A consumer brand in hobby electronics wants a small remote-controlled mecanum wheel car for learners of 14 and up. Most first cars steer like a lorry. This one should drive forwards, sideways and diagonally and turn on the spot, so that its owner can see how the motions add up. The drives should stay in view and be replaceable with hand tools, without soldering on the car. It needs a face with lights, and it plays speech and songs. A hand remote with twenty keys comes with it.

It runs on dry, smooth indoor floors, sometimes with a small load such as a sensor or another board. The car's cells are rechargeable and swapped by hand. The remote takes household cells behind a door that needs a tool.

The brand has it made under contract and sells it in the lower middle of the market, so cost matters much. The maker is a general contract manufacturer of toys and small electronics. It has moulding, printing, assembly and test lines, and suppliers for metal parts, circuit boards, cut sheet, motors, batteries, fasteners and packaging.

| Need | Target or limit |
|---|---|
| Volume | 10,000 sets a year |
| Car, overall | at most 230 long, 220 wide, 210 mm high |
| Car and remote, with cells | at most 1.05 kg |
| Added load | 0.25 kg |
| Free speed | at least 0.7 m/s |
| Ramp, with load | 1 in 10 |
| Ground clearance | at least 20 mm |
| Supply | 7.4 V nominal, about 7 W on average |
| Running time | 2 h |
| Link lost | motors stop within 0.5 s |
| Remote, overall | at most 155 x 100 x 45 mm |

# The design

**What the wheels must push**

I allow the car 0.85 kg of the 1.05 kg. With the load it weighs 1.1 kg, or 10.8 N, which is 2.7 N a wheel. A 1 in 10 ramp takes 1.08 N, and rolling at an assumed 5% takes 0.54 N. Four wheels of 40 mm radius therefore need 1.62 / 4 x 0.04 = 0.016 N m each. Someone will also lift the car by its upper parts, so these must carry 10.8 N.

**Wheel size and gear motor**

The common yellow 1:48 gear motor gives 0.02 N m continuously, 0.08 N m stalled and 200 rpm at 6 V. It is cheap and its gears are already enclosed, so I buy it whole. With an 80 mm wheel it runs at 200 / 60 x 3.14 x 0.08 = 0.84 m/s. A 60 mm wheel would give 0.63 m/s, and the 22.5 mm gearbox would hang 18.8 mm above the floor. Both miss their targets. A 1:120 gearbox would cut the speed to 0.34 m/s.

The wheel's middle stands 30 mm outside the gearbox. Its 2.7 N puts about 7 N on the near plastic bearing, as the two bearings are 17 mm apart. At stall the slanted rollers also push sideways with 0.08 / 0.04 = 2 N at the floor, which adds 2 x 40 / 17 = 4.7 N. Wear and tilt under these loads aren't shown. A loaded endurance run must settle them, and if the wheel's lobes touch the floor, the overhang must shrink.

**A wheel that rolls round**

Nine rollers at 45 degrees sit on a 32.75 mm radius. For one to take over from the next, each must reach about 32.75 x tan 20° / sin 45° = 16.9 mm either side of its middle. The tyre's outer surface ends there.

Each roller is a PP core with a TPE tyre moulded over it for grip. It turns on a 2 mm steel pin with 0.2 mm of play. A point load of 2.7 N over about 37 mm bends the pin to 32 MPa.

Two ABS plates hold the pins by both ends. The inner plate pinches them so that they stand by themselves during assembly, and the outer plate closes over them. Flipping a plate doesn't change its hand, so there are separate left-hand and right-hand plates. A black ABS centre receives the three screws that close the wheel. An acetal coupling joins the shaft's flats to the wheel's hexagon, and one long screw holds the wheel on.

**Where four motors fit**

The gear motors lie lengthwise, two to an axle. Each reaches 53 mm from its axle toward the middle, so the 126 mm wheelbase leaves 20 mm between front and rear motors. The track is 160 mm. The motors hang under the base plate on two brackets. The brackets' lower edges are the lowest points, 28 mm above the floor.

**One level or two**

The battery holder measures 77 x 41 mm. The control board is 45 mm wide and 60 mm long with its radio tongue. Side by side on the 100 x 132 mm base they would fit, but would leave a strip only 55 mm long for a load. I put them on an upper deck and keep the base free.

Four straight posts could carry the deck, but they would stand on the base only 39 mm apart. Two arches have their feet screwed down 76 mm apart, and leave an opening at each end, 20 mm high, that narrows from 63 mm at the feet to 49 mm at the top. Bought 30 mm brass standoffs join arches and deck, and leave the wiring in reach.

The frame is white ABS. At 10,000 a year moulds are justified, and the pieces are shaped for them: thick sections cored to walls of about 2 mm, thin ribs under the plates, and draft. Base and deck need no slides. Brackets, arches and head need them for their cross holes. Hexagonal pockets or slots keep the nuts from turning.

**The face**

A head bracket on the front of the deck holds a speaker box that leans back 21.5 degrees. The box snaps between two cheeks. Two lamp boards, with four white lamps in all, are then screwed across the cheeks and stop them from spreading. That saves screws through the box.

**Power and wiring**

Two hours at 7 W is 14 Wh. Two protected 18650 cells hold 7.4 x 2.2 = 16.3 Wh, or 2.3 h. Six 2 Ah NiMH cells would hold 14.4 Wh, with hardly any reserve. The open holder's clips let the user swap the cells by hand, but a knock or a stray piece of metal could start a fire there. A white ABS cover therefore snaps over the holder, at the cost of a mould without slides. Two tongues in its sides hook under the deck's skin, and are pressed in by finger and thumb to lift it off. Bending 0.5 mm over 12 mm strains them by 1.5 x 1.6 x 0.5 / 12² = 0.8%, or little more at their roots.

Full cells give 8.4 V, so the duty is limited to 75%, about 6.3 V at the motors. They are rated for 6 V, so their supplier must agree to this, or the duty must start at 71%. Below 7.4 V the firmware lets it rise, to 85% at 6.4 V. The board carries a 5 A fuse, reverse protection and a four-transistor bridge for each motor. One stalled motor draws too little to blow the 5 A fuse, so each also has its own resettable fuse on the board. I start from one that holds 0.4 A and trips at 0.8 A: a motor runs on about 0.2 A, and stalled it still draws 0.85 x 6.4 / 6 = 0.9 A at the end of the charge. The slide switch carries only a control current. Shorted windings do the braking, and there are no encoders.

Each motor has an in-line plug, and the battery's plug has another size, so that neither kind enters the other's socket. The base plate's slots are 11 mm wide and let a motor plug through. The front leads are tied to a standoff. The rear leads are tied to the legs of the rear arch, to keep them off the wheels.

**Twenty keys in the hand**

One silicone mat forms all the keys, and its carbon pills close contacts on the remote's board. With the pills this takes about half the pieces of twenty switches with caps. Two AA cells lie in a bay behind the board. The door hooks in at one end, and a captive M3 screw in a brass insert holds the other. The shell is moulded ABS, with a laser-cut PET foil on its face.

**Building and repairing it**

Nuts go into the base, then the arches with their standoffs are screwed on. Each bracket gets its two motors on the bench and is bolted up from below. The deck follows, then head bracket, control board, holder, speaker box and lamp boards. Leads are plugged in and tied, then the wheels go on, and the car's cells and their cover come last.

To change a drive, take off the wheel, unplug the lead, cut its ties and lower the bracket. The spare motor comes with leads, plug and new cable ties.

**Check against the brief**

- Volume: the processes suit 10,000 a year; not costed. Moulds, parts and assembly must be priced before release.
- Size: met, 206 x 197 x about 182 mm.
- Mass: 0.93 kg estimated, car 0.77 and remote 0.16; to be weighed.
- Load: met. With 0.25 kg at mid-span, the base's 2 mm skin alone sees about 1.4 MPa at its slots. The brackets' webs see about 7 MPa with the rollers' side push at stall. ABS yields at about 40 MPa, which leaves room for notches and creep.
- Free speed: not yet shown to the end of the charge. Without rolling losses it is 0.88 m/s on full cells and 0.78 m/s at 7.4 V. At the end of the charge, at 6.4 V, 75% duty would give only 0.67 m/s. The 85% allowed by then gives 0.84 x 0.85 x 6.4 / 6 = 0.76 m/s. Rolling takes 0.004 of the 0.073 N m that the motor then has at stall, or about 5% of the speed, which leaves 0.72 m/s. That is only 3% above the limit, before losses in bridges and fuses; if the car proves slower, the duty must rise further. Both the speed, with the motor fuses fitted, and the stall cut-off must be tested at that duty.
- Ramp: straight up, 0.016 of 0.02 N m is used. Missed diagonally on long climbs: only two wheels drive then, and each needs 1.62 / 2 x 0.71 x 0.04 = 0.023 N m, more than the motors can give continuously. The 1:120 gearbox would cure this but miss the speed, so I ask the buyer whether long climbs may be straight ones only. Roller friction is uncertain, so the straight climb is to be tested.
- Ground clearance: met, 28 mm.
- Supply: 7.4 V is met; the 7 W average is to be tested.
- Running time: 2.3 h by calculation; to be tested, as the low-voltage cut-off leaves some charge unused.
- Link lost: depends on firmware; to be tested.
- Remote: met, about 137 x 88 x 37 mm, with twenty keys and a screwed door.
- Drive replacement: met with hand tools, a pre-wired spare and new cable ties.
- Drives in view: met from the ends and below. From the sides the wheels hide all but the motors' inner ends, and the base hides the drives from above.
- Motions: the four driven wheels and their hands allow all that are asked for; the firmware that mixes them is to be tested.
- Speech and songs: the loudspeaker is drawn, the voice chip not yet; loudness is to be tested.

Some weak spots remain. Whoever lifts the car by the cells' cover may pull it off, and the speaker box only snaps in too. Both must be pulled with 10.8 N, and their hooks or pegs deepened if they give. The M3 nuts have no locking and may need retightening, so their screws must get a nylon locking patch. Stall cut-off and the duty limit rely on firmware. If it hangs, only its resettable fuse keeps a stalled motor from overheating, so the fuse's size must be settled by test. Without encoders or suspension the car will drift. The wheel plates' lobes clear the floor by only about half a millimetre, so they will rub on carpet. The bracket screws stand 6 mm above the base near its ends, so a flat load must lie between them. The rear motors' leads also cross the base near its sides, and leave about 40 mm of width free between them.

The model that follows shows all the boards bare, without fuses, lamps or chips, and has no drive for long diagonal climbs. The design can't be released before the motor fuses have been tested, nor before the buyer has answered on those climbs.

design.py (build123d, millimetres) builds the pieces and their assembly, and ends with product, the parts list, where each made piece names the folder of its shop programs. Its other words: bodies: what moves as one, the first standing still; joins: how the copies of a body hold; joints: a tree, each at 0 in the pose drawn; couples: gears, screws, belts and cables; rolls: how it runs on the floor; cables: drawn only; order: each copy with the way it comes from, and how far; show: about six seconds of the product at work; along: threaded on before the wire is fixed; beside: lies by the product; yearly: how many are made in a year; spec: the ratings, loads, sizes and flows of such a product; drives: what moves each axis; tools: tool points with their payload. Part 1 of 3:

FILE: design.py
"""Mecanum wheel smart car with its key pad. The car faces -y; +x is its left side."""
import functools
import math
from collections import namedtuple

from build123d import *


UP = (Align.CENTER, Align.CENTER, Align.MIN)
DOWN = (Align.CENTER, Align.CENTER, Align.MAX)
SIDES = (1, -1)

# ---------------------------------------------------------------- fasteners
M3 = 3
M3_CLEAR = 3.4
PAN_D, PAN_H = 5.6, 2.4  # ISO 7045 M3
SINK_D = 6.72  # ISO 10642 M3
NUT_AF, NUT_H = 5.5, 2.4  # ISO 4032 M3
TRAP_AF = NUT_AF + 0.05  # snug pockets that keep the nuts from turning
INSERT_D, INSERT_L = 4, 4
TAP_D, TAP_PILOT, TAP_CLEAR, TAP_WELL = 2, 1.6, 2.4, 4.4  # 2 mm tapping screws: pilot, clearance, room for the head
STANDOFF_L, STANDOFF_AF, STANDOFF_THREAD = 30, 5.5, 8

# ---------------------------------------------------------------- wheels
WHEEL_R = 40
AXLE_Y = 63  # half the wheelbase
WHEEL_X = 80  # half the track
WHEEL_HALF = 18  # half the width over the plates
ROLLERS = 9
ROLLER_ANGLE = 45
ROLLER_R = 7.25
ROLLER_CIRCLE = WHEEL_R - ROLLER_R
ROLLER_CROWN = ROLLER_R + 2 * ROLLER_CIRCLE  # radius of the barrel, with which the wheel rolls round
TYRE_HALF = 17
CORE_HALF = 18.2  # from tyre to tyre the axle dips by 0.03
CORE_R, CORE_FLANGE_R = 3.3, 4.8  # core under the tyre
PIN_D, PIN_L, PIN_BORE, PIN_END_PLAY = 2, 42, 2.2, 0.3  # the pin's length strays by 0.1
PIN_GRIP = 1.92  # the inner plate's slots pinch the pins, which then stand by themselves
FUNNEL_Z, FUNNEL_ANGLE = 12.9, 18  # lead-in of the pins' slots
ROLLER_PLAY = 0.3  # at each end
PLATE_WALL, CORNER_R, ROOT_R = 2, 1, 0.7
FLANGE_Z = 16.3  # underside of the flat in each pleat
PLEAT_FOOT_Z = 6.5
PLEAT_SLOPE = 24  # of the facet that passes over a roller
PLEAT_START_Y = 5.5
WEB_BLEND, WEB_ROUND = 12, 1.3  # radii of a web's crest and of its edge
NOTCH_X, NOTCH_Y, NOTCH_R = 33, 7, 42  # the shallow notch between two lobes: its deepest point, and its radius
LOBE_ANGLE, LOBE_CIRCLE, LOBE_R, LOBE_TOP = 23.5, 33.8, 5.4, 18.5  # the round head behind a roller's end
NECK_R, NECK_TOP, LOBE_DRAFT = 3.4, 17.7, 3  # where a lobe runs into the rim
LOBE_CORE, LOBE_CORE_TOP = (3.4, 2.2, 0.9, 31.3, 1.6), 15.6  # length, width, radius and place of the pocket that cores a lobe out
HOLLOW_R, HOLLOW_Z = 32.5, 12.5  # the face falls to this between the lobes
DRUM_R = 23.3
MOUTH_R = 21.5  # opening for the centre, and the inner plate's dish
MOUTH_ROUND, DISH_DEPTH = 1.2, 5
WHEEL_SCREWS, WHEEL_SCREW_R = 3, 15.5
WELL_R = 3.6
REGISTER_H, REGISTER_PLAY = 0.9, 0.1  # the wells' ends stand in radial slots, and clock the plates to 0.2 degrees
SPIGOT_AF = 10  # hexagon that guides the two plates together
HEX_AF, HEX_PLAY = 6.7, 0.2
HEX_FLOOR = 1  # socket's floor, from the wheel's middle
CENTRE_FLOOR_Z, CENTRE_RIM_Z, CENTRE_WALL = 8, 16.8, 1.8
CENTRE_HUB_R, CENTRE_POST_R, SPOKES, SPOKE_T = 4.5, 2.4, 6, 1.8
COUPLING_R, COUPLING_SOCKET, COUPLING_FLOOR, COUPLING_PLAY = 4.3, 7.5, 2.2, 0.15
CRUSH, CRUSH_R, CRUSH_OFF = 0.04, 0.4, 1.3  # ribs that take the play out of both sockets: their squeeze, radius, and place on a flat
AXLE_SCREW_L, AXLE_SCREW_CLEAR, AXLE_SEAT_Z = 30, 2.4, 3.6  # it goes 5.7 into the shaft
WHEEL_SCREW_L = 10
DRAFT, LEAST_DRAFT = 1, 0.5

# ---------------------------------------------------------------- TT gear motor: the shaft is z, the motor lies at -x
TT_X = 31.5  # the gearbox's inner side, from the car's middle
TT_W, TT_T, TT_NOSE, TT_TAIL, TT_WALL = 22.5, 18.8, 11.3, 26.3, 1.3
TT_SEAM = 11.4
TT_NECK_L, TT_LUG_X = 10.5, 14.3
TT_SHAFT_D, TT_SHAFT_FLAT, TT_SHAFT_OUT = 5.4, 3.7, 9
TT_BOLT_X, TT_BOLT_PITCH = 20.5, 17.5
TT_PIN_X, TT_PEG_D, TT_PEG_HOLE = 11, 4, 4.5
TT_CASE_SCREW, TT_DOWEL, TT_SCREW_D, TT_WELL = (-23.6, 5.8), (-24.2, 9.2), 1.7, 1.8
TT_PIN_SEAT, TT_AXLE_BOSS = 0.4, 2.1
CAN_D, CAN_FLAT, CAN_L, CAP_L, CAP_BOSS = 20.2, 15.1, 20, 4.5, 1.4
CAN_END = -TT_TAIL - CAN_L
TAB_X, TAB_Y, TAB_Z = CAN_END - 2.5, 5.2, -1
STRAP_W, STRAP_T, STRAP_GAP = 5.4, 0.8, 1
MOTOR_TIE_X = CAN_END + 3.8
MODULE = 0.5
PINION_TEETH, CROWN_TEETH = 8, 24
SPUR_STAGES = [(14, 30), (15, 29), (9, 35)]  # 48.3 to 1 in all
GEAR_SHIFT, BACKLASH = 0.35, 0.14

# ---------------------------------------------------------------- frame
BASE_Z, BASE_T = 52, 4
SKIN, RIB = 2, 1.2  # the plates are hollow and ribbed underneath
BASE_HALF, BASE_FRONT, BASE_REAR = 50, -70, 62
SIDE_WALL_T, SIDE_WALL_HALF, SIDE_WALL_TOP = 2.6, 34, 71
LEAD_SLOT_X, LEAD_SLOT_L, LEAD_SLOT_W = 22, 56, 11  # an in-line plug passes
BRACKET_WALL, BRACKET_WEB, BRACKET_H = 5, 6, 24
BRACKET_OUT, BRACKET_IN, BRACKET_WEB_IN = 3, 26, 14  # from the axle: toward the car's end, and toward its middle
BRACKET_BOLT_X, BRACKET_BOLT_IN, BRACKET_PEG_X, BRACKET_PEG_D = 11, 5.5, 20, 3
NUT_SEAT, BASE_TRAP_DEPTH = 1.7, 1.8  # wall under the motor nuts, and how deep the base holds its nuts
ARCH_YS = (-62.5, 54)
ARCH_T, ARCH_SINK = 12, 1
ARCH_WALL, SPOT_R, SPOT_DEPTH = 1.8, 3.5, 0.3  # hollow from behind; spot faces for the standoffs
ARCH_Z = BASE_Z + BASE_T - ARCH_SINK
ARCH_FOOT_OUT, ARCH_FOOT_IN, ARCH_FOOT_H = 45, 31.5, 3
ARCH_SCREW_X, ARCH_SOLE, ARCH_BLOCK = 38, 2, 7.4  # a nut slides into each foot from behind
ARCH_LEG_IN, ARCH_SHOULDER_H = 34, 25
POST_IN, POST_OUT, POST_TOP = 24.5, 30.5, 94
BAR_TOP, BAR_T = 82, 6
STANDOFF_X = 19.5
DECK_Z, DECK_T = BAR_TOP + STANDOFF_L, 4
DECK_TOP = DECK_Z + DECK_T
DECK_HALF, DECK_FRONT, DECK_REAR = 27, -69, 61
DECK_RIB_X, DECK_RIB_YS = 4, (-38, -4, 30)
GUARD_X, GUARD_T, GUARD_FRONT, GUARD_REAR, GUARD_H = 23.5, 2.4, -54.5, -20, 13.5

# ---------------------------------------------------------------- head
HEAD_FRONT, HEAD_REAR = -78.5, -55.5
CHEEK_IN, CHEEK_T, CHEEK_BOTTOM, CHEEK_TOP, CHEEK_SEAM = 18, 4, 117, 166, 140
THROAT_Y, THROAT_BOTTOM, THROAT_TOP, ARM_END = -65.5, 130, 154.5, -53.5
CHEEK_HOLES, CHEEK_HOLE_D = [(-74, 125), (-64, 124), (-74, 136)], 2.1
CHEEK_WALL, CHEEK_BEVEL = 2.4, 3.5  # the cheeks are thinner behind their front flange
HEAD_FLOOR_T, HEAD_SCREW_X, HEAD_SCREW_Y = 3, 11.5, -62.5  # the screws come out past the control board's tongue
BOX_EDGE_Y, BOX_EDGE_Z, BOX_TILT = -76.3, 149.5, 21.5  # lower edge of the face, which leans back
BOX_W, BOX_H, BOX_T, COVER_T = 36.1, 34, 9, 9
BOX_WALL, BOX_BOSS_R, KEEPER_X = 1.8, 2.2, 8
BOX_PEGS = [(2.5, 2.6), (12.5, 2.6)]  # up the face, and behind it
BOX_PEG_D, BOX_PEG_GRIP = 1.9, 0.8  # they snap into holes of the cheeks
COVER_SCREWS = [(side * 11, BOX_H / 2 + way * 13.9) for side in SIDES for way in SIDES]
SPEAKER_D, SPEAKER_H, SPEAKER_CUP, SPEAKER_RIM, SPEAKER_SEAT = 28, 5, 13.5, 1.2, 2.4
SOUND_SLOTS = [(0, 13.4, 14, 3.6, 90), (0, 9.6, 12, 1.4, 0),  # x, y, length, width, turn
               *[(side * x, BOX_H / 2, length, width, 90) for side in SIDES for x, length, width in ((7, 4, 2.2), (12.5, 3, 2))]]
LAMP_W, LAMP_H, LAMP_BAR, LAMP_LEG, LAMP_T = 42, 14.5, 5.6, 7.8, 1.2
LAMP_Z, LAMP_GAP = 131.5, 5
LAMP_SCREW, LAMP_LED = (17.3, 6.3), (17.1, 11.9)
LAMP_SOCKET_Y = LAMP_BAR / 2

# ---------------------------------------------------------------- electrics on the deck
BOARD_T, BOARD_HOLE = 1.6, 2.2
BOARD_Y, BOARD_Z = -31.5, DECK_TOP + HEAD_FLOOR_T + 2
BOARD_W, BOARD_L, TONGUE_W, TONGUE_L = 45, 43, 16, 17  # the tongue carries the radio
BOARD_SCREWS = [(side * 19.3, way * 18.3) for side in SIDES for way in SIDES]
BRIDGE_PITCH, BRIDGE_Y = 5.1, 7.9  # eight half bridges stand in a row, each with the hole for a motor's wire
Pads = namedtuple("Pads", "x y pitch hole")
WIRE_PADS = {name: Pads((2 * k - 3) * BRIDGE_PITCH, BRIDGE_Y, BRIDGE_PITCH, 0.9) for k, name in enumerate(("rear right", "front right", "front left", "rear left"))}
WIRE_PADS["battery"] = Pads(12.3, 18.6, 4.6, 1.1)
SH_PITCH, SH_PLUG_TOP = 1, 5.2  # JST SH
SOCKETS = {"speaker": (13, -18.2, 0), "lamps": (-12, -18.2, 180)}  # x, y, turn
SWITCH_AT, SWITCH_BODY, SWITCH_PITCH, SWITCH_HOLE, SWITCH_TRAVEL = (-14.6, -7.7), (12.7, 6.9), 4.7, 1.6, 4
HOLDER_Y, HOLDER_L, HOLDER_W = 30.5, 77, 41
HOLDER_H, HOLDER_FRONT_H, HOLDER_ROUND = 21, 17.5, 5  # the end wall with the leads stands highest
HOLDER_WALL, HOLDER_SIDE, HOLDER_FLOOR = 1.5, 1, 2
HOLDER_SIDE_H, CLIP_L, CLIP_H, CLIP_BARB = 11.5, 14, 15.5, 0.8
HOLDER_SCREWS, HOLDER_HOLE = [(0, -22), (0, 22)], 3.2
LID_WALL, LID_PLAY = 1.6, 0.3  # the cover that snaps over the holder
LATCH_X, LATCH_Y, LATCH_W, LATCH_H, LATCH_GRIP = 22.9, 8, 12, 10, 0.7  # its outer side at the deck, and the tongues that hook under the deck's skin
CELL_D, CELL_L, CELL_PITCH, TROUGH_R, TROUGH_FLOOR = 18.6, 68, 20, 12, 0.4  # 18650 with its protection circuit, which lies in a trough of the floor
CELL_Z = TROUGH_FLOOR + CELL_D / 2
INLINE_L, INLINE_PLUG_OUT, INLINE_WALL, INLINE_CAVITY = 15, 6, 0.8, 2
MOTOR_INLINE, BATTERY_INLINE = (10, 7.5, 4), (11.2, 5.8, 4.5)  # width, thickness, pitch: neither plug enters the other's socket
INLINES = {  # where each in-line plug hangs: its upper end, and the way it points
    "front left": ((27.5, -77.5, 70), (-0.4, 0, -1)), "front right": ((14, -76, 69.5), (-0.45, 0, -1)),
    "rear left": ((32, 69, 104), (0, 0.4, -1)), "rear right": ((-25, 78, 115), (0, 0, -1)), "battery": ((23, 84, 122.5), (0, 0.15, -1))}
MOTOR_WIRE, BATTERY_WIRE, FINE_WIRE = 1.3, 1.5, 0.8  # 24, 22 and 30 AWG
TIE_Z = 100
LEG_TIE_Z, LEG_TIE_SPAN = 68, 7.1  # a tie round each leg of the rear arch keeps a motor's leads off the wheel

# ---------------------------------------------------------------- remote: x to the right, y up its face, z out of it
REMOTE_AT, REMOTE_YAW, REMOTE_TILT = (0.3, -208.5, 35.8), 59, 42
REMOTE_OUTLINE = [(31, 44.5, 3), (34.5, 46, 5), (57, 46, 6), (64.5, 34, 14), (68.6, 20.5, 9), (64, 10.5, 6), (65.2, -13, 14), (69, -30.5, 9), (60, -42, 6), (35, -42, 5), (29.5, -37, 3)]
PANEL_OUTLINE = [(48.3, 34.6, 4.5), (55.2, -18.7, 1), (48.8, -28.9, 1)]
CORNER_INLAY = [(54.2, 10), (55.4, 10), (61.5, -26.5), (59.6, -29.6), (51.4, -29.4), (57.3, -19.4)]
CORNER_BUTTON = (58.2, -26.4)
GRIP_GROOVE, LONG_GROOVE, GROOVE_W, GROOVE_DEPTH = (44.5, -36.2, 17), (0, -31.6, 112), 1, 0.4  # x, y, length
DIMPLES = [(53.6 + 0.95 * k - 2.4 * row, 37.4 - 2.8 * k - 2.2 * row) for k in range(6) for row in (0, 1) if k or not row]
FACE_Z, FOIL_T, CEILING_Z, SEAM_Z, BACK_Z = 0.6, 0.5, -2.3, -5.5, -12.5
SHELL_WALL, SHELL_DRAFT, SHELL_ROUND, LIP_H = 2.2, 3, 3.5, 1.2
CLUSTER = (29.6, 11.7)
KEY_TOP, KEY_ROUND, KEY_TRAVEL = 1.8, 0.8, 0.8
SKIRT_TOP, SKIRT_OUT, SKIRT_T = 3.4, 1, 0.55  # in Shore 30 it buckles at about 3 N
VENT_W, VENT_DEPTH = 1, 0.4
KEY_PLAY, FOIL_KEY_PLAY = 0.3, 0.4
KEYS_Z = -5.8  # the board's contact side
MAT_W, MAT_H, MAT_T, MAT_Y, PILL_D, PILL_T = 97, 60, 1, 4, 3, 0.5
REMOTE_BOARD = (104, 62, 5)  # width, height, y of its middle
REMOTE_SCREWS = [(side * 47.5, y) for side in SIDES for y in (31, -17)]
BOARD_POSTS = [(side * x, y) for side in SIDES for x, y in ((13, -3.5), (30, 12))]
INDICATOR, INDICATOR_D = (0, 30.5), 1.6
LENS_HOLE = 2.1  # for the round 2 mm body of a reverse-mount lamp (Osram PointLED)
BAY_Y, BAY_HALF_L, BAY_HALF_W, BAY_END, BAY_Z, BAY_WALL, BAY_ROUND = -2.5, 28.3, 14.9, 39.3, -27.5, 2, 0.8
DOOR_T, DOOR_SCREW_X, RIDGE_Y, RIDGE_Z = 2, 33.5, -14, -34.9
LEDGE_X, LEDGE_T, HOOK_W, HOOK_T, HOOK_REACH, HOOK_PLAY = -35.3, 1.5, 12, 1.4, 1.8, 0.15  # one end of the door hooks under a ledge
WASHER_D, WASHER_T = 6, 0.5  # washer that keeps the screw in the door
AA_D, AA_L, AA_PITCH = 14.3, 50.3, 14.8
PLUS_W, SHIELD_GAP, SHIELD_PROUD = 5.6, 6.6, 0.5  # ribs beside each plus contact let only a cell's 5.5 cap reach it (IEC R6)
AA_Z = BACK_Z - AA_D / 2
REMOTE_PADS = [(38, BAY_Y + way * AA_PITCH / 2) for way in SIDES]


def mirrored(half):
    """A whole outline from its right half."""
    return [*half, *[(-x, *rest) for x, *rest in reversed(half)]]


def shifted(points, x, y, flip_x=1, flip_y=1):
    return [(x + flip_x * u, y + flip_y * v) for u, v in points]


def oblong(w, h):
    return mirrored([(w / 2, h / 2), (w / 2, -h / 2)])


ARROW_KEY = mirrored([(10, 16), (11.5, 13.8), (5.5, 7.4)])
SIDE_KEY = [(16.4, 7.8), (13.6, 10.3), (7.6, 4.2), (7.6, -4.2), (13.6, -10.3), (16.4, -7.8)]
KEYS = [  # outlines of the twenty keys
    *[key for side in SIDES for key in (
        *[shifted(ARROW_KEY, side * CLUSTER[0], CLUSTER[1], flip_y=way) for way in SIDES],
        *[shifted(SIDE_KEY, side * CLUSTER[0], CLUSTER[1], flip_x=way) for way in SIDES],
        shifted(oblong(10.2, 9.6), side * CLUSTER[0], CLUSTER[1]),
        shifted(oblong(13, 6.4), side * 25, -10.6))],
    mirrored([(7, 22.8), (9.5, 16.4), (8, 14.4)]),
    [*mirrored([(7, 11.2), (8.4, 9.6), (8, 5)])[:3], (0, 1), (-8, 5), (-8.4, 9.6), (-7, 11.2)],
    mirrored([(6.4, -7), (8.8, -10.4), (6.4, -13.8)]),
    *[shifted(oblong(13, 6.2), 16.3 * k, -20) for k in range(-2, 3)]]
KEY_CENTRES = [tuple((min(axis) + max(axis)) / 2 for axis in zip(*key)) for key in KEYS]


def tan(degrees):
    return math.tan(math.radians(degrees))


def turned(x, y, degrees):
    c, s = math.cos(math.radians(degrees)), math.sin(math.radians(degrees))
    return x * c - y * s, x * s + y * c


Corner = namedtuple("Corner", "start middle end centre left")


def corner_arcs(corners, grow=0):
    """The arcs that round the corners (x, y, radius) of an outline, grown all round by so much."""
    points = [Vector(x, y) for x, y, _ in corners]
    sense = math.copysign(1, sum(a.cross(b).Z for a, b in zip(points, points[1:] + points[:1])))
    arcs = []
    for k, (*_, radius) in enumerate(corners):
        a, b = (points[k] - points[k - 1]).normalized(), (points[(k + 1) % len(points)] - points[k]).normalized()
        left = math.copysign(1, a.cross(b).Z)
        inward = (b - a).normalized()
        centre = points[k] + inward * radius / math.sqrt((1 + a.dot(b)) / 2)
        r = radius + grow * left * sense
        arcs.append(Corner(centre + Vector(a.Y, -a.X) * left * r, centre - inward * r, centre + Vector(b.Y, -b.X) * left * r, centre, left))
    return arcs


def outline(corners, grow=0):
    """The face inside an outline with rounded corners."""
    arcs = corner_arcs(corners, grow)
    with BuildSketch() as sketch:
        with BuildLine():
            for before, arc in zip(arcs[-1:] + arcs, arcs):
                Line(before.end, arc.start)
                ThreePointArc(arc.start, arc.middle, arc.end)
        make_face()
    face = sketch.sketch.face()
    return face if face.normal_at().Z > 0 else -face


def polygon(points, grow=0):
    """A convex outline with sharp corners, grown all round by so much."""
    with BuildSketch() as sketch:
        Polygon(*points, align=None)
        if grow:
            offset(amount=grow, kind=Kind.INTERSECTION)
    face = sketch.sketch.face()
    return face if face.normal_at().Z > 0 else -face


def rounded_polygon(*corners):
    """The face inside corners (x, y), of which those with a third number are rounded by that radius."""
    with BuildSketch() as sketch:
        Polygon(*[corner[:2] for corner in corners], align=None)
        for x, y, *radius in corners:
            if radius:
                fillet(sketch.vertices().sort_by_distance((x, y))[0], *radius)
    return sketch.sketch.face()


def turned_body(*profile):
    """A body turned about z from corners (r, z) or (r, z, corner radius)."""
    with BuildPart() as body:
        revolve(Plane.XZ * rounded_polygon(*profile), Axis.Z)
    return body.part


def peg(radius, z0, z1, draft=DRAFT):
    """A round boss or hole of that radius at z0, which narrows toward z1 by the draft (widens, if that is negative)."""
    return turned_body((0, z0), (radius, z0), (radius - abs(z1 - z0) * tan(draft), z1), (0, z1))


def hexagon(across, z0, z1, draft):
    """A hexagon bar of that width across flats at z0, which narrows toward z1 by the draft."""
    with BuildPart() as bar:
        for z in (z0, z1):
            with BuildSketch(Plane.XY.offset(z)):
                RegularPolygon(across / 2 - abs(z - z0) * tan(draft), 6, major_radius=False)
        loft(ruled=True)
    return bar.part


def drafted(section, z0, z1, draft=DRAFT):
    """A prism from z0 to z1 that narrows by the draft; section(grow) gives its outline."""
    with BuildPart() as prism:
        loft([Pos(0, 0, z0) * section(0), Pos(0, 0, z1) * section(-abs(z1 - z0) * tan(draft))], ruled=True)
    return prism.part


def pocket(section, z0, z1, radius):
    """The room from its mouth at z0 to its floor at z1, with draft and a rounded floor edge."""
    with BuildPart() as room:
        extrude(Pos(0, 0, z0) * section, amount=z1 - z0, dir=(0, 0, 1))
        draft(room.faces().filter_by(Plane.XY, reverse=True), Plane((0, 0, z0), z_dir=(0, 0, z1 - z0)), DRAFT)
        fillet(room.faces().sort_by(Axis.Z)[-1 if z1 > z0 else 0].edges(), radius)
    return room.part


def slab(w, h, radius=0, x=0, y=0):
    """The section of a rectangle about x, y, for drafted()."""
    corners = shifted(oblong(w, h), x, y)
    return (lambda grow: outline([(*p, radius) for p in corners], grow)) if radius else (lambda grow: polygon(corners, grow))


# ================================================================ wheel
def roller_radius(s):
    """Radius of a roller at s from its middle."""
    return ROLLER_R - ROLLER_CROWN + math.sqrt(ROLLER_CROWN**2 - s**2)


def core_profile():
    """Half section of a roller's core without its bore: a spool whose flanges have draft."""
    half = [(CORE_R, TYRE_HALF - 0.1), (CORE_FLANGE_R, TYRE_HALF), (CORE_FLANGE_R - 0.4, CORE_HALF - 0.15), (CORE_R / 2, CORE_HALF), (0, CORE_HALF)]
    return [*[(r, -z) for r, z in reversed(half)], *half]


def make_roller_core():
    with BuildPart() as core:
        add(turned_body(*core_profile()))
        Cylinder(PIN_BORE / 2, 2 * CORE_HALF, mode=Mode.SUBTRACT)
    return core.part


def make_roller_tyre():
    end = TYRE_HALF - 0.1
    with BuildPart() as tyre:
        with BuildSketch(Plane.XZ):
            with BuildLine():
                ThreePointArc((roller_radius(end), -end), (ROLLER_R, 0), (roller_radius(end), end))
                Polyline((roller_radius(end), end), (CORE_FLANGE_R, TYRE_HALF), (CORE_R, end), (CORE_R, -end), (CORE_FLANGE_R, -TYRE_HALF), (roller_radius(end), -end))
            make_face()
        revolve(axis=Axis.Z)
    return tyre.part


def make_roller_pin():
    with BuildPart() as pin:
        Cylinder(PIN_D / 2, PIN_L, align=UP)
        chamfer(pin.edges().filter_by(GeomType.CIRCLE), 0.2)
    return pin.part


def pleats(hand, reach):
    """The room over each roller: a slope, a flat, and a facet square to the roller, on which its end bears."""
    face = (CORE_HALF + ROLLER_PLAY) / math.sin(math.radians(ROLLER_ANGLE))
    foot = PLEAT_FOOT_Z - 1
    ridge = [(PLEAT_START_Y - (FLANGE_Z - foot) / tan(PLEAT_SLOPE), foot), (PLEAT_START_Y, FLANGE_Z, WEB_BLEND / 2), (face - FLANGE_Z, FLANGE_Z, CORNER_R), (face - foot, foot)]
    with BuildPart() as one:
        extrude(Plane.YZ.offset(10) * rounded_polygon(*[(hand * y, *rest) for y, *rest in ridge]), amount=reach - 10, dir=(1, 0, 0))
    with BuildPart() as all_round:
        with PolarLocations(0, ROLLERS):
            add(one.part)
    return all_round.part


def web(hand):
    """The sheet that rises from one lobe over a roller to the next lobe, with a rounded edge; the pleats hollow it."""
    start, end = -2 * LOBE_R, LOBE_CIRCLE * math.sin(math.radians(LOBE_ANGLE))
    crest = PLEAT_START_Y - (WHEEL_HALF - FLANGE_Z) * tan(PLEAT_SLOPE / 2)
    wave = [(start, 0), (end, 0), (end, WHEEL_HALF), (crest, WHEEL_HALF, WEB_BLEND), (start, WHEEL_HALF - (crest - start) * tan(PLEAT_SLOPE))]
    with BuildPart() as sheet:
        extrude(Plane.YZ * rounded_polygon(*[(hand * y, *rest) for y, *rest in wave]), amount=NOTCH_X + NOTCH_R, dir=(1, 0, 0))
        with Locations((NOTCH_X + NOTCH_R, hand * NOTCH_Y, WHEEL_HALF + 1)):
            Cone(NOTCH_R - (WHEEL_HALF + 2) * tan(LOBE_DRAFT), NOTCH_R, WHEEL_HALF + 2, align=DOWN, mode=Mode.SUBTRACT)
        rim = sheet.faces().filter_by(GeomType.CONE).edges()
        fillet([e for e in rim if e.center().Z > PLEAT_FOOT_Z and start + 1 < hand * e.center().Y < end - 1], WEB_ROUND)
        for angle, way in ((LOBE_ANGLE, -1), (LOBE_ANGLE - 360 / ROLLERS, 1)):  # it ends in the middle of each lobe
            split(bisect_by=Plane((0, 0, 0), z_dir=(*turned(0, hand * way, hand * angle), 0)))
    return sheet.part


def lobe_section(radius, top):
    """Half the section of a lobe: a round back on a flank with draft."""
    flank = Vector(*turned(radius, 0, LOBE_DRAFT)) + Vector(0, top - radius)
    with BuildSketch() as section:
        with BuildLine():
            RadiusArc((0, top), flank, radius)
            Polyline(flank, (flank.X + flank.Y * tan(LOBE_DRAFT), 0), (0, 0), (0, top))
        make_face()
    return section.sketch.face()


def lobe():
    """A plump petal along x: it swells from the rim to a round head, which holds a pin's end."""
    head = Plane.YZ.offset(LOBE_CIRCLE) * lobe_section(LOBE_R, LOBE_TOP)
    with BuildPart() as petal:
        loft([Plane.YZ.offset(MOUTH_R) * lobe_section(NECK_R, NECK_TOP), head], ruled=True)
        mirror(about=Plane.XZ)
        revolve(head, Axis((LOBE_CIRCLE, 0, 0), (0, 0, -1)), 180)
    return petal.part


def pin_pocket(hand, grips):
    """The seat of a pin's end, open toward the other plate through a funnel. One that grips sets the pin's angle and depth; the other leaves it play."""
    r, tip, width = (PIN_D / 2, PIN_L / 2, PIN_GRIP) if grips else (PIN_BORE / 2, PIN_L / 2 + PIN_END_PLAY, PIN_BORE)
    seat = [turned(s, t, ROLLER_ANGLE) for s, t in ((CORE_HALF - 2, r), (tip, r), (tip, -r))]
    near, far, mouth = seat[0][0], seat[2][0], PLEAT_FOOT_Z + 2
    with BuildPart() as room:
        with BuildSketch(Plane.YZ.offset(ROLLER_CIRCLE)):
            Polygon(*[(hand * y, z) for y, z in [*seat, (far, mouth), (near, mouth)][::-hand]], align=None)
        extrude(amount=width / 2, both=True)
        add(drafted(slab(width - 0.1, far - near - 1.1, 0.3, ROLLER_CIRCLE, hand * (far + near + 1) / 2), FUNNEL_Z, mouth, -FUNNEL_ANGLE))
    return room.part


def roller_room(hand, grips, reach=45):
    """All that a plate leaves free for rollers and pins, and the hollows of its lobes."""
    *core, aside = LOBE_CORE
    with BuildPart() as room:
        add(pleats(hand, reach))
        with PolarLocations(0, ROLLERS):
            add(pin_pocket(hand, grips))
            add(drafted(slab(*core, hand * aside), PLEAT_FOOT_Z + 2, LOBE_CORE_TOP), rotation=(0, 0, hand * LOBE_ANGLE))
    return room.part


@functools.cache
def lobed_ring(hand, grips):
    """The wavy flange with its nine lobes, which both plates of a wheel have."""
    with BuildPart() as ring:
        add(turned_body((0, 0), (HOLLOW_R, 0), (HOLLOW_R, HOLLOW_Z), (DRUM_R + 0.5, WHEEL_HALF), (0, WHEEL_HALF)))
        with PolarLocations(0, ROLLERS):
            add(web(hand))
            add(lobe(), rotation=(0, 0, hand * LOBE_ANGLE))
        add(roller_room(hand, grips), mode=Mode.SUBTRACT)
        split(bisect_by=Plane.XY.offset(PLEAT_FOOT_Z))
        Cylinder(DRUM_R - 0.5, 3 * WHEEL_HALF, mode=Mode.SUBTRACT)
    return ring.part


def drum_outside():
    """The drum's outer line, from the wheel's middle up to the plate's face."""
    return [(DRUM_R, 0), (DRUM_R + FLANGE_Z * tan(DRAFT), FLANGE_Z + 0.4), (DRUM_R, WHEEL_HALF)]


def flange_root(plate):
    """The wavy edge along which the flange meets the drum."""
    drum = plate.faces().sort_by_distance((DRUM_R + 1, 0, PLEAT_FOOT_Z / 2))[0]
    return [edge for edge in drum.edges() if edge.bounding_box().min.Z > PLEAT_FOOT_Z]


def outer_plate(hand):
    with BuildPart() as plate:
        add(turned_body((0, 0), *drum_outside(), (MOUTH_R, WHEEL_HALF, MOUTH_ROUND), (MOUTH_R - 0.25, PLATE_WALL, CORNER_R), (0, PLATE_WALL)))
        add(lobed_ring(hand, grips=False))
        fillet(flange_root(plate), ROOT_R)
        add(hexagon(SPIGOT_AF + 0.5, 0, PLATE_WALL, DRAFT), mode=Mode.SUBTRACT)
        with BuildSketch(), PolarLocations(WHEEL_SCREW_R, WHEEL_SCREWS):
            SlotCenterToCenter(0.8, 2 * WELL_R + REGISTER_PLAY)
        extrude(amount=REGISTER_H, mode=Mode.SUBTRACT)
        with PolarLocations(WHEEL_SCREW_R, WHEEL_SCREWS):
            Hole(TAP_CLEAR / 2, PLATE_WALL)
    return plate.part


def ribbed_socket(grow):
    """Section of the wheel's hexagon socket, with two crush ribs on every second flat."""
    flat = (HEX_AF + HEX_PLAY) / 2 + grow
    ribs = [turned(side * CRUSH_OFF, flat - HEX_PLAY / 2 - CRUSH + CRUSH_R, angle) for angle in (0, 120, 240) for side in SIDES]
    with BuildSketch() as section:
        RegularPolygon(flat, 6, major_radius=False)
        fillet(section.vertices(), CORNER_R / 2 + grow)
        with Locations(*ribs):
            Circle(CRUSH_R, mode=Mode.SUBTRACT)
    return section.sketch.face()


def inner_plate(hand):
    dish = WHEEL_HALF - DISH_DEPTH
    with BuildPart() as plate:
        add(turned_body((0, dish - PLATE_WALL), (MOUTH_R - 0.3, dish - PLATE_WALL, CORNER_R), (MOUTH_R - 0.1, 0), *drum_outside(),
                        (MOUTH_R, WHEEL_HALF, MOUTH_ROUND), (MOUTH_R - 0.4, dish, CORNER_R), (0, dish)))
        add(lobed_ring(hand, grips=True))
        fillet(flange_root(plate), ROOT_R)
        add(hexagon(SPIGOT_AF, -PLATE_WALL, dish - 1, -DRAFT))
        add(drafted(ribbed_socket, HEX_FLOOR, dish, -0.6), mode=Mode.SUBTRACT)
        add(hexagon(HEX_AF - 0.1, dish - 0.9, dish, -40), mode=Mode.SUBTRACT)  # lead-in
        Hole(AXLE_SCREW_CLEAR / 2, PLATE_WALL + HEX_FLOOR)
        add(peg(CENTRE_HUB_R - 0.4, -PLATE_WALL, 0.6 - PLATE_WALL, 10), mode=Mode.SUBTRACT)  # room for the centre's gate mark
        with PolarLocations(WHEEL_SCREW_R, WHEEL_SCREWS):
            add(turned_body((0, -REGISTER_H), (WELL_R - 0.3, -REGISTER_H), (WELL_R, 0.3 - REGISTER_H), (WELL_R, 0), (WELL_R + dish * tan(DRAFT), dish - 1), (0, dish - 1)))
            add(peg(TAP_WELL / 2, PLATE_WALL, dish, -DRAFT), mode=Mode.SUBTRACT)
            Hole(TAP_CLEAR / 2, PLATE_WALL)
        under_dish = plate.faces().filter_by(Plane.XY).sort_by_distance((-WHEEL_SCREW_R, 0, dish - PLATE_WALL))[0]
        fillet([edge for root in under_dish.inner_wires() for edge in root.edges()], ROOT_R)
    return plate.part


def make_right_hand_outer_plate():
    return outer_plate(1)


def make_left_hand_outer_plate():
    return outer_plate(-1)


def make_right_hand_inner_plate():
    return inner_plate(1)


def make_left_hand_inner_plate():
    return inner_plate(-1)


def spoke_gap():
    """Section of the room between two spokes."""
    with BuildSketch() as section:
        Circle(MOUTH_R - CENTRE_WALL)
        Circle(CENTRE_HUB_R, mode=Mode.SUBTRACT)
        add(polygon([(0, 0), *[turned(2 * MOUTH_R, 0, side * 180 / SPOKES) for side in SIDES]], -SPOKE_T / 2), mode=Mode.INTERSECT)
        fillet(section.vertices(), CORNER_R + 0.2)
    return section.sketch.face()


def make_wheel_centre():
    """The black spoked dish, in the wheel's own heights."""
    r, floor, rim = MOUTH_R - 0.15, CENTRE_FLOOR_Z + CENTRE_WALL, CENTRE_RIM_Z
    with BuildPart() as centre:
        add(turned_body((0, PLATE_WALL), (CENTRE_HUB_R + 0.45, PLATE_WALL), (CENTRE_HUB_R + 0.55, CENTRE_FLOOR_Z, CORNER_R), (r - 0.15, CENTRE_FLOOR_Z, 2), (r, rim),
                        (r - CENTRE_WALL + 0.4, rim), (r - CENTRE_WALL + 0.3, rim - 0.8), (CENTRE_HUB_R - 0.3, rim - 3), (CENTRE_HUB_R - 0.4, rim - 2), (0, rim - 2)))
        with PolarLocations(0, SPOKES, start_angle=180 / SPOKES):
            add(pocket(spoke_gap(), rim, floor, CENTRE_WALL / 2), mode=Mode.SUBTRACT)
        add(peg(TAP_WELL / 2 + 0.2, AXLE_SEAT_Z, rim, -DRAFT), mode=Mode.SUBTRACT)
        Hole(AXLE_SCREW_CLEAR / 2, rim)
        with PolarLocations(WHEEL_SCREW_R, WHEEL_SCREWS):
            add(turned_body((0, PLATE_WALL), (CENTRE_POST_R, PLATE_WALL), (CENTRE_POST_R + 0.1, CENTRE_FLOOR_Z, CORNER_R / 2), (CENTRE_POST_R + 1, CENTRE_FLOOR_Z), (0, CENTRE_FLOOR_Z + 1)))
            add(peg(TAP_PILOT / 2, PLATE_WALL, WHEEL_SCREW_L - PLATE_WALL + 0.7, 0), mode=Mode.SUBTRACT)
    return centre.part


WHEEL_ON_SHAFT = WHEEL_X - TT_X  # the wheel's middle, above the gearbox's inner side
COUPLING_Z = TT_T + TT_SHAFT_OUT - COUPLING_SOCKET
COUPLING_L = WHEEL_ON_SHAFT - HEX_FLOOR - COUPLING_Z
COUPLING_SHOULDER = COUPLING_SOCKET + COUPLING_FLOOR


def make_coupling():
    """Its socket has the TT shaft's 5.4 with 3.7 over the flats."""
    with BuildPart() as coupling:
        add(peg(COUPLING_R, COUPLING_SHOULDER, 0))
        add(hexagon(HEX_AF, COUPLING_L - 0.5, COUPLING_SHOULDER, -0.6))
        add(hexagon(HEX_AF, COUPLING_L - 0.5, COUPLING_L, 40))  # lead-in
        with BuildSketch():
            Circle((TT_SHAFT_D + COUPLING_PLAY) / 2)
            Rectangle(TT_SHAFT_FLAT + COUPLING_PLAY, 2 * TT_SHAFT_D, mode=Mode.INTERSECT)
            with GridLocations(TT_SHAFT_FLAT + 2 * (CRUSH_R - CRUSH), 2 * CRUSH_OFF, 2, 2):
                Circle(CRUSH_R, mode=Mode.SUBTRACT)
        extrude(amount=COUPLING_SOCKET, mode=Mode.SUBTRACT)
        add(peg(TT_SHAFT_D / 2 + 0.4, 0, 1.2, 45), mode=Mode.SUBTRACT)  # lead-in
        add(peg(AXLE_SCREW_CLEAR / 2, COUPLING_SOCKET, COUPLING_L, -0.6), mode=Mode.SUBTRACT)
    return coupling.part


# ================================================================ TT gear motor, bought as a unit
MOTOR_AXIS = Plane((0, 0, TT_T / 2), x_dir=(0, 1, 0), z_dir=(1, 0, 0))
BOLT_HOLES = [(-TT_BOLT_X, side * TT_BOLT_PITCH / 2) for side in SIDES]
CASE_SCREWS, CASE_DOWELS = ([(x, side * y) for side in SIDES] for x, y in (TT_CASE_SCREW, TT_DOWEL))
HOOK_X = -TT_TAIL - 5


def can_section(grow=0):
    with BuildSketch() as sketch:
        Circle(CAN_D / 2 + grow)
        Rectangle(2 * CAN_D, CAN_FLAT + 2 * grow, mode=Mode.INTERSECT)
    return sketch.sketch


@functools.cache
def gearbox_case():
    middle = ((TT_NOSE - TT_TAIL) / 2, 0)
    with BuildPart() as case:
        with Locations(middle):
            Box(TT_NOSE + TT_TAIL, TT_W, TT_T, align=UP)
        fillet(case.edges().filter_by(Axis.Z).group_by(Axis.X)[-1], 4.5)
        chamfer(case.faces().sort_by(Axis.Z)[-1].edges() + case.faces().sort_by(Axis.Z)[0].edges(), 0.5)
        with BuildSketch(Plane.XY.offset(TT_WALL)):  # room for the gears
            with Locations(middle):
                RectangleRounded(TT_NOSE + TT_TAIL - 2 * TT_WALL, TT_W - 2 * TT_WALL, 3.2)
            with Locations(*BOLT_HOLES, *CASE_SCREWS, *CASE_DOWELS):
                Circle(2.5, mode=Mode.SUBTRACT)
        extrude(amount=TT_T - 2 * TT_WALL, mode=Mode.SUBTRACT)
        Cylinder(2.4, TT_AXLE_BOSS, align=UP)  # the output axle's far bearing
        extrude(MOTOR_AXIS.offset(-TT_TAIL) * can_section(1), amount=-TT_NECK_L)  # neck
        extrude(MOTOR_AXIS.offset(-TT_TAIL) * can_section(), amount=-TT_NECK_L, mode=Mode.SUBTRACT)
        with Locations(MOTOR_AXIS.offset(-TT_TAIL).location):
            Cylinder(3.1, 2 * TT_WALL + 1, mode=Mode.SUBTRACT)
        with Locations((HOOK_X, 0, 0.45), (HOOK_X, 0, TT_T - 0.45)):
            Box(2, 3, 0.9)  # hooks for the strap
        with Locations((TT_LUG_X - 1.75, 0, TT_T / 2)):
            Box(3.5, 5.4, 3)  # eye
        with Locations((TT_LUG_X, 0, TT_T / 2)):
            Cylinder(2.7, 3)
            Hole(M3 / 2, 2)
        with Locations((-TT_PIN_X, 0)):
            Cylinder(TT_PEG_D / 2, 2, align=DOWN)
        with Locations((0, 0, TT_T)):
            Cylinder(4.5, 0.8, align=UP)
            Hole(TT_SHAFT_D / 2 + 0.05, 2)
        with Locations(*BOLT_HOLES):
            Hole(M3 / 2 + 0.1, 2 * TT_T)
        with Locations(*CASE_DOWELS):
            Hole(0.8, 2 * TT_T)
        with Locations(*[(x, y, TT_T) for x, y in CASE_SCREWS]):
            CounterBoreHole(TT_SCREW_D / 2, TT_SCREW_D, TT_WELL, TT_T)
        with Locations((-TT_PIN_X, 0, TT_PIN_SEAT)):
            add(make_gear_pin(), mode=Mode.SUBTRACT)
        with Locations((0, 0, TT_PIN_SEAT - 0.1)):
            Cylinder(PIN_D / 2 + 0.04, TT_AXLE_BOSS, align=UP, mode=Mode.SUBTRACT)
    return case.part


def gearbox_half(keep):
    with BuildPart() as half:
        add(gearbox_case())
        split(bisect_by=Plane.XY.offset(TT_SEAM), keep=keep)
    return half.part


def make_gearbox_case():
    return gearbox_half(Keep.BOTTOM)


def make_gearbox_lid():
    return gearbox_half(Keep.TOP)


def make_gear_pin():
    with BuildPart() as pin:
        Cylinder(PIN_D / 2, TT_T - 2 * TT_PIN_SEAT, align=UP)
    return pin.part


def make_output_axle():
    """Pressed into the output shaft, it runs in the far wall: the wheel's two bearings stand 17 apart."""
    with BuildPart() as axle:
        Cylinder(PIN_D / 2, TT_T + 1 - TT_PIN_SEAT, align=UP)
    return axle.part


def make_gearbox_screws():
    with BuildPart() as screws:
        with Locations(*[(x, y, TT_T - TT_WELL) for x, y in CASE_SCREWS]):
            add(pan_screw(TT_SCREW_D, 10, 3.2, 1.3, 1))
    return screws.part


def make_motor_can():
    with BuildPart() as can:
        extrude(MOTOR_AXIS.offset(-TT_TAIL) * can_section(), amount=-CAN_L)
        extrude(MOTOR_AXIS.offset(-TT_TAIL - 0.6) * can_section(-0.6), amount=-CAN_L, mode=Mode.SUBTRACT)
        with BuildSketch(MOTOR_AXIS.offset(-TT_TAIL - 3)):  # two ferrite magnets
            Circle(CAN_D / 2 - 0.5)
            Circle(6.8, mode=Mode.SUBTRACT)
            Rectangle(CAN_D, 11, mode=Mode.INTERSECT)
        extrude(amount=-12)
        with Locations(MOTOR_AXIS.offset(-TT_TAIL).location):
            Cylinder(3.05, 1.6, align=UP)  # front bearing
            Hole(PIN_D / 2 + 0.03, 2)
    return can.part


def make_motor_end_cap():
    with BuildPart() as cap:
        extrude(MOTOR_AXIS.offset(CAN_END) * can_section(), amount=-CAP_L)
        extrude(MOTOR_AXIS.offset(CAN_END) * can_section(-1.2), amount=1 - CAP_L, mode=Mode.SUBTRACT)
        with Locations(MOTOR_AXIS.offset(CAN_END - CAP_L).location):
            Cylinder(5, CAP_BOSS, align=DOWN)  # rear bearing
            Hole(PIN_D / 2 + 0.03, CAP_BOSS + 1)
        add(make_motor_brushes(), mode=Mode.SUBTRACT)
    return cap.part


def make_motor_brushes():
    """Two leaf brushes, which end in the solder tabs."""
    with BuildPart() as brushes:
        with BuildSketch(Plane.YZ.offset(TAB_X)):
            for side in SIDES:
                leaf = [(TAB_Y, TAB_Z), (TAB_Y, 4), (2.05, 8), (2.05, 11), (2.35, 11), (2.35, 8.1), (TAB_Y + 0.3, 4.1), (TAB_Y + 0.3, TAB_Z)]
                Polygon(*[(side * y, z) for y, z in leaf[::-side]], align=None)
        extrude(amount=0.9, both=True)
    return brushes.part


def make_motor_capacitor():
    """A ceramic disc whose legs are soldered to the tabs."""
    with BuildPart() as capacitor:
        with Locations((TAB_X, 0, TAB_Z - 0.3)):
            Box(0.5, 2 * TAB_Y + 0.6, 0.6)
            with Locations((2, 0, -0.3)):
                Cylinder(2.4, 1.6)
    return capacitor.part


def make_motor_strap():
    end, thick, inside = CAN_END - CAP_L - CAP_BOSS, STRAP_T, CAN_FLAT + 2 * STRAP_GAP
    with BuildPart() as strap:
        with BuildSketch(Plane.XZ):
            with Locations(((end - thick + HOOK_X + 3) / 2, TT_T / 2)):
                band = Rectangle(HOOK_X + 3 - end + thick, inside + 2 * thick)
            fillet(band.vertices().group_by(Axis.X)[0], 2.5)
            with Locations((end + 20, TT_T / 2)):
                RectangleRounded(40, inside, 2.5 - thick, mode=Mode.SUBTRACT)
        extrude(amount=STRAP_W / 2, both=True)
        with Locations((HOOK_X, 0, TT_T / 2)):
            Box(2, 3.2, 2 * TT_T, mode=Mode.SUBTRACT)  # windows that catch the hooks
    return strap.part


def teeth(count, shift):
    """Section of an involute gear with a tooth on +x."""
    pitch = MODULE * count / 2
    base, root, tip = pitch * math.cos(math.radians(20)), pitch + MODULE * (shift - 1.25), pitch + MODULE * (shift + 0.85)

    def flank(r, k, side):
        angle = math.acos(min(base / r, 1))
        half = (MODULE * (math.pi / 2 + 2 * shift * tan(20)) - BACKLASH) / (2 * pitch) + tan(20) - math.radians(20) - math.tan(angle) + angle
        return turned(r, 0, k * 360 / count + side * math.degrees(half))

    radii = (root, (max(root, base) + tip) / 2, tip)
    with BuildSketch() as sketch:
        with BuildLine():
            for k in range(count):
                ThreePointArc(*[flank(r, k, -1) for r in radii])
                Line(flank(tip, k, -1), flank(tip, k, 1))
                ThreePointArc(*[flank(r, k, 1) for r in radii[::-1]])
                Line(flank(root, k, 1), flank(root, (k + 1) % count, -1))
        make_face()
    return sketch.sketch


def make_motor_rotor():
    """Shaft, three-pole armature and commutator, along z; z = 0 is the can's front."""
    with BuildPart() as rotor:
        with Locations((0, 0, 9.8)):
            Cylinder(PIN_D / 2, 9.6 + CAN_L + CAP_L + CAP_BOSS, align=DOWN)
        with BuildSketch(Plane.XY.offset(-4)):
            Circle(6.4)
            with PolarLocations(6, 3):
                Rectangle(6, 1.6, mode=Mode.SUBTRACT)
        extrude(amount=-10)
        with Locations((0, 0, -CAN_L + 1)):
            Cylinder(2, 5, align=DOWN)
        extrude(Plane.XY.offset(6.3) * teeth(PINION_TEETH, 0), amount=3.5)
    return rotor.part


def make_crown_gear():
    disc, pitch = 5.2, MODULE * CROWN_TEETH / 2
    with BuildPart() as gear:
        extrude(Plane.XY.offset(TT_WALL + 0.1) * teeth(SPUR_STAGES[0][0], GEAR_SHIFT), amount=disc - TT_WALL - 0.1)
        with Locations((0, 0, disc)):
            Cylinder(pitch + 0.8, 1.5, align=UP)
            Cylinder(2, 6.8, align=UP)
        with BuildSketch(Plane.XY.offset(disc + 1.5)):
            with PolarLocations(pitch + 0.2, CROWN_TEETH):
                Rectangle(1, 0.7)
        extrude(amount=1, taper=14)
        Hole(PIN_D / 2 + 0.04, TT_T)
    return gear.part


def make_second_gear():
    with BuildPart() as gear:
        extrude(Plane.XY.offset(2.2) * teeth(SPUR_STAGES[0][1], -GEAR_SHIFT), amount=2.4)
        with Locations((0, 0, TT_AXLE_BOSS + 0.1)):
            Cylinder(2.4, 9, align=UP)
        extrude(Plane.XY.offset(11) * teeth(SPUR_STAGES[1][0], GEAR_SHIFT), amount=3.2)
        Hole(PIN_D / 2 + 0.04, TT_T)
    return gear.part


def make_third_gear():
    with BuildPart() as gear:
        extrude(Plane.XY.offset(12.1) * teeth(SPUR_STAGES[1][1], -GEAR_SHIFT), amount=1.9)
        extrude(Plane.XY.offset(14) * teeth(SPUR_STAGES[2][0], GEAR_SHIFT), amount=3.4)
        Hole(PIN_D / 2 + 0.04, TT_T)
    return gear.part


def make_output_shaft():
    with BuildPart() as shaft:
        extrude(Plane.XY.offset(14.3) * teeth(SPUR_STAGES[2][1], -GEAR_SHIFT), amount=3.1)
        with Locations((0, 0, 15)):
            Cylinder(TT_SHAFT_D / 2, TT_T + TT_SHAFT_OUT - 15, align=UP)
        with Locations(*[(side * (TT_SHAFT_FLAT / 2 + 1), 0, TT_T + 1) for side in SIDES]):
            Box(2, TT_SHAFT_D, TT_SHAFT_OUT, align=UP, mode=Mode.SUBTRACT)
        Hole(PIN_D / 2, TT_T + 1)
        with Locations((0, 0, TT_T + TT_SHAFT_OUT)):
            Hole(TAP_PILOT / 2, 7)  # for the wheel's screw
    return shaft.part


# ================================================================ frame
ARCH_SCREWS = [(side * ARCH_SCREW_X, y) for y in ARCH_YS for side in SIDES]
BRACKET_BOLTS = [(side * BRACKET_BOLT_X, end * (AXLE_Y - BRACKET_BOLT_IN)) for end in (-1, 1) for side in SIDES]
BRACKET_PEGS = [(math.copysign(BRACKET_PEG_X, x), y) for x, y in BRACKET_BOLTS]
STANDOFFS = [(side * STANDOFF_X, y) for y in ARCH_YS for side in SIDES]
HEAD_SCREWS = [(side * HEAD_SCREW_X, HEAD_SCREW_Y) for side in SIDES]
DECK_NUTS = [*HEAD_SCREWS, *shifted(HOLDER_SCREWS, 0, HOLDER_Y)]


def ribbed_plate(half, front, rear, thick, rib_xs, rib_ys):
    """A moulded plate with a rim and a grid of ribs under its skin."""
    length, middle, ceiling = rear - front, (front + rear) / 2, thick - SKIN
    with BuildPart() as plate:
        add(drafted(slab(2 * half, length, 3, y=middle), 0, thick))
        add(pocket(slab(2 * (half - SKIN), length - 2 * SKIN, 1.5, y=middle)(0), 0, ceiling, CORNER_R), mode=Mode.SUBTRACT)
        add([drafted(slab(RIB, length - SKIN, x=side * x, y=middle), ceiling, 0) for x in rib_xs for side in SIDES])
        add([drafted(slab(2 * half - SKIN, RIB, y=y), ceiling, 0) for y in rib_ys])
    return plate.part

def make_base_plate():
    ceiling, foot_x, foot_w = BASE_T - SKIN, (ARCH_FOOT_OUT + ARCH_FOOT_IN) / 2, ARCH_FOOT_OUT - ARCH_FOOT_IN
    wall_x = BASE_HALF - BASE_T * tan(DRAFT) - SIDE_WALL_T / 2
    with BuildPart() as base:
        add(ribbed_plate(BASE_HALF, BASE_FRONT, BASE_REAR, BASE_T, (BRACKET_BOLT_X, ARCH_FOOT_IN - 1), (-SIDE_WALL_HALF, 0, SIDE_WALL_HALF)))
        for side in SIDES:
            add(drafted(slab(SIDE_WALL_T, 2 * SIDE_WALL_HALF, x=side * wall_x), BASE_T, SIDE_WALL_TOP - BASE_Z))
            fillet(base.edges().sort_by_distance((side * (wall_x - SIDE_WALL_T / 2), 0, BASE_T))[0], CORNER_R)
            add(drafted(slab(LEAD_SLOT_W + 2 * RIB, LEAD_SLOT_L + 2 * RIB, 3 + RIB, x=side * LEAD_SLOT_X), ceiling, 0))
            add(drafted(slab(LEAD_SLOT_W, LEAD_SLOT_L, 3, x=side * LEAD_SLOT_X), BASE_T, 0), mode=Mode.SUBTRACT)
            for y in ARCH_YS:  # padded pockets that locate the arches
                add(drafted(slab(foot_w + 2, ARCH_T + 2, 1, side * foot_x, y), ceiling, 0))
                add(drafted(slab(foot_w + 0.5, ARCH_T + 0.5, x=side * foot_x, y=y), BASE_T, BASE_T - ARCH_SINK), mode=Mode.SUBTRACT)
        with Locations(*[Location((x, y, 0), (180, 0, 0)) for x, y in ARCH_SCREWS]):
            CounterSinkHole(M3_CLEAR / 2, SINK_D / 2, BASE_T, 90)
        with Locations(*BRACKET_BOLTS):
            add(peg(TRAP_AF / 2 + 1.6, ceiling, 0))
            add(peg(M3_CLEAR / 2, 0, BASE_T, -DRAFT), mode=Mode.SUBTRACT)
            add(hexagon(TRAP_AF, BASE_T - BASE_TRAP_DEPTH, BASE_T, 0), mode=Mode.SUBTRACT)
            add(hexagon(TRAP_AF, BASE_T - 0.3, BASE_T, -45), mode=Mode.SUBTRACT)  # lead-in
        with Locations(*BRACKET_PEGS):
            add(peg(BRACKET_PEG_D / 2 + 1.8, ceiling, 0))
            add(peg(BRACKET_PEG_D / 2 + 0.1, ceiling, 0, -DRAFT), mode=Mode.SUBTRACT)
    return base.part


AXLE_Z = WHEEL_R - BASE_Z  # under the bracket's top


def nut_trap(way):
    """A motor nut's pocket, in both walls: four flats of its hexagon, open toward the upper (1) or lower (-1) edge."""
    corner, bolt_z = TRAP_AF * tan(30), AXLE_Z + way * TT_BOLT_PITCH / 2
    half = [(TRAP_AF / 2 + 2 * corner * tan(LEAST_DRAFT), 2 * corner), (TRAP_AF / 2 - corner / 2 * tan(LEAST_DRAFT), -corner / 2)]
    with BuildPart() as trap:
        extrude(Plane.YZ * polygon(shifted([*half, (0, -corner), *mirrored(half)[2:]][::-way], TT_BOLT_X, bolt_z, flip_y=way)), amount=TT_X, both=True)
        seats = slab(2 * (TT_X - NUT_SEAT - corner * tan(LEAST_DRAFT)), 2 * TRAP_AF, y=TT_BOLT_X)
        add(drafted(seats, bolt_z - way * corner, bolt_z + way * 2 * corner, -LEAST_DRAFT), mode=Mode.INTERSECT)
    return trap.part


def motor_bracket_blank():
    """The bracket without what the mould's side cores form."""
    web_y, web_l, floor = (BRACKET_WEB_IN - BRACKET_OUT) / 2, BRACKET_WEB_IN + BRACKET_OUT, SKIN - BRACKET_WEB
    with BuildPart() as blank:
        add(drafted(slab(2 * TT_X - BRACKET_WALL, web_l, y=web_y), 0, -BRACKET_WEB - 2))
        with BuildSketch(Plane.XZ), Locations((0, -BRACKET_WEB)):  # leaves a gusset at each wall
            Trapezoid(2 * (TT_X - BRACKET_WALL + 1), 2, 45, align=(Align.CENTER, Align.MAX))
        extrude(amount=BRACKET_IN, both=True, mode=Mode.SUBTRACT)
        add([drafted(slab(2 * BRACKET_WALL, BRACKET_IN + BRACKET_OUT, x=side * TT_X, y=(BRACKET_IN - BRACKET_OUT) / 2), 0, -BRACKET_H) for side in SIDES])
        Box(2 * TT_X, 3 * BRACKET_IN, 3 * BRACKET_H, mode=Mode.INTERSECT)
        add(drafted(slab(2 * (TT_X - BRACKET_WALL), web_l - 2 * SKIN, 1, y=web_y), 0, floor), mode=Mode.SUBTRACT)
        add([nut_trap(way) for way in SIDES], mode=Mode.SUBTRACT)
        with Locations(*mirrored([(BRACKET_BOLT_X, BRACKET_BOLT_IN)])):
            add(peg(M3_CLEAR / 2 + 1.8, floor, 0))
            add(peg(M3_CLEAR / 2, -BRACKET_WEB, 0, -DRAFT), mode=Mode.SUBTRACT)
        with Locations(*mirrored([(BRACKET_PEG_X, BRACKET_BOLT_IN)])):
            add(peg(BRACKET_PEG_D / 2, 1.2, floor, -DRAFT))
            add(peg(BRACKET_PEG_D / 2, 1.2, 1.7, 45))  # lead-in
    return blank.part


def make_motor_bracket():
    """Carries the two gear motors of one axle, at the TT pattern. The axle lies over y = 0, the car's middle toward +y, the top face on z = 0."""
    with BuildPart() as bracket:
        add(motor_bracket_blank())
        for side in SIDES:  # the walls are cored from behind the gearboxes
            with BuildSketch(Plane.YZ.offset(side * TT_X)):
                with Locations(((BRACKET_WEB_IN + SKIN - BRACKET_OUT) / 2, -BRACKET_H / 2)):
                    RectangleRounded(BRACKET_WEB_IN + BRACKET_OUT - SKIN - 0.4, BRACKET_H - 2 * SKIN, 1)
                with Locations((TT_PIN_X + 2, AXLE_Z)):
                    SlotCenterToCenter(4, TT_PEG_HOLE + 3.2, mode=Mode.SUBTRACT)
                with Locations((TT_BOLT_X - 1, AXLE_Z)):
                    RectangleRounded(9, 8, 1)
            extrude(amount=BRACKET_WALL / 2, both=True, mode=Mode.SUBTRACT)
        with BuildSketch(Plane.YZ):
            with Locations(*[(TT_BOLT_X, AXLE_Z + way * TT_BOLT_PITCH / 2) for way in SIDES]):
                Circle(M3_CLEAR / 2)
            with Locations((TT_PIN_X, AXLE_Z)):
                Circle(TT_PEG_HOLE / 2)
        extrude(amount=TT_X, both=True, mode=Mode.SUBTRACT)
    return bracket.part


def along_y(section, y0, y1, draft=LEAST_DRAFT):
    """A prism from y0 to y1 that narrows by the draft; section(grow) gives its outline in x and z."""
    return Plane.XZ * drafted(section, -y0, -y1, draft)


ARCH_SEAT = BAR_TOP - ARCH_Z
ARCH_UPPER = [(POST_IN, ARCH_SEAT + SPOT_DEPTH, 0.5), (POST_IN, POST_TOP - ARCH_Z, 0.5), (POST_OUT, POST_TOP - ARCH_Z, 0.5), (POST_OUT, ARCH_SHOULDER_H, 8), (ARCH_FOOT_OUT, ARCH_SINK, 0.5)]
ARCH_UNDER = [(ARCH_LEG_IN, 2 * ARCH_FOOT_H, 3), (POST_IN, ARCH_SEAT - BAR_T, 0.5)]


def arch_hollow():
    face, corners = ARCH_T / 2, [(x, z) for x, z, *_ in mirrored([*ARCH_UPPER[:-1], (ARCH_FOOT_OUT + 0.6, 0), (ARCH_LEG_IN, 0), *ARCH_UNDER])]
    with BuildPart() as room:
        add(along_y(lambda grow: polygon(corners, grow - ARCH_WALL), face, SKIN - face))
        for side in SIDES:  # what stays solid round the screws
            add(along_y(slab(M3_CLEAR + 2.6, 2 * BAR_T, x=side * STANDOFF_X, y=ARCH_SEAT - BAR_T / 2), face, -face, -LEAST_DRAFT), mode=Mode.SUBTRACT)
        add(along_y(slab(3 * ARCH_FOOT_OUT, 2 * ARCH_BLOCK), face, -face, -LEAST_DRAFT), mode=Mode.SUBTRACT)
        grow = face * tan(LEAST_DRAFT)
        add([along_y(slab(TRAP_AF + 2 * grow, NUT_H + 0.2 + 2 * grow, x=side * ARCH_SCREW_X, y=ARCH_SOLE + NUT_H / 2 + 0.1), face, -TRAP_AF * tan(30)) for side in SIDES])
    return room.part
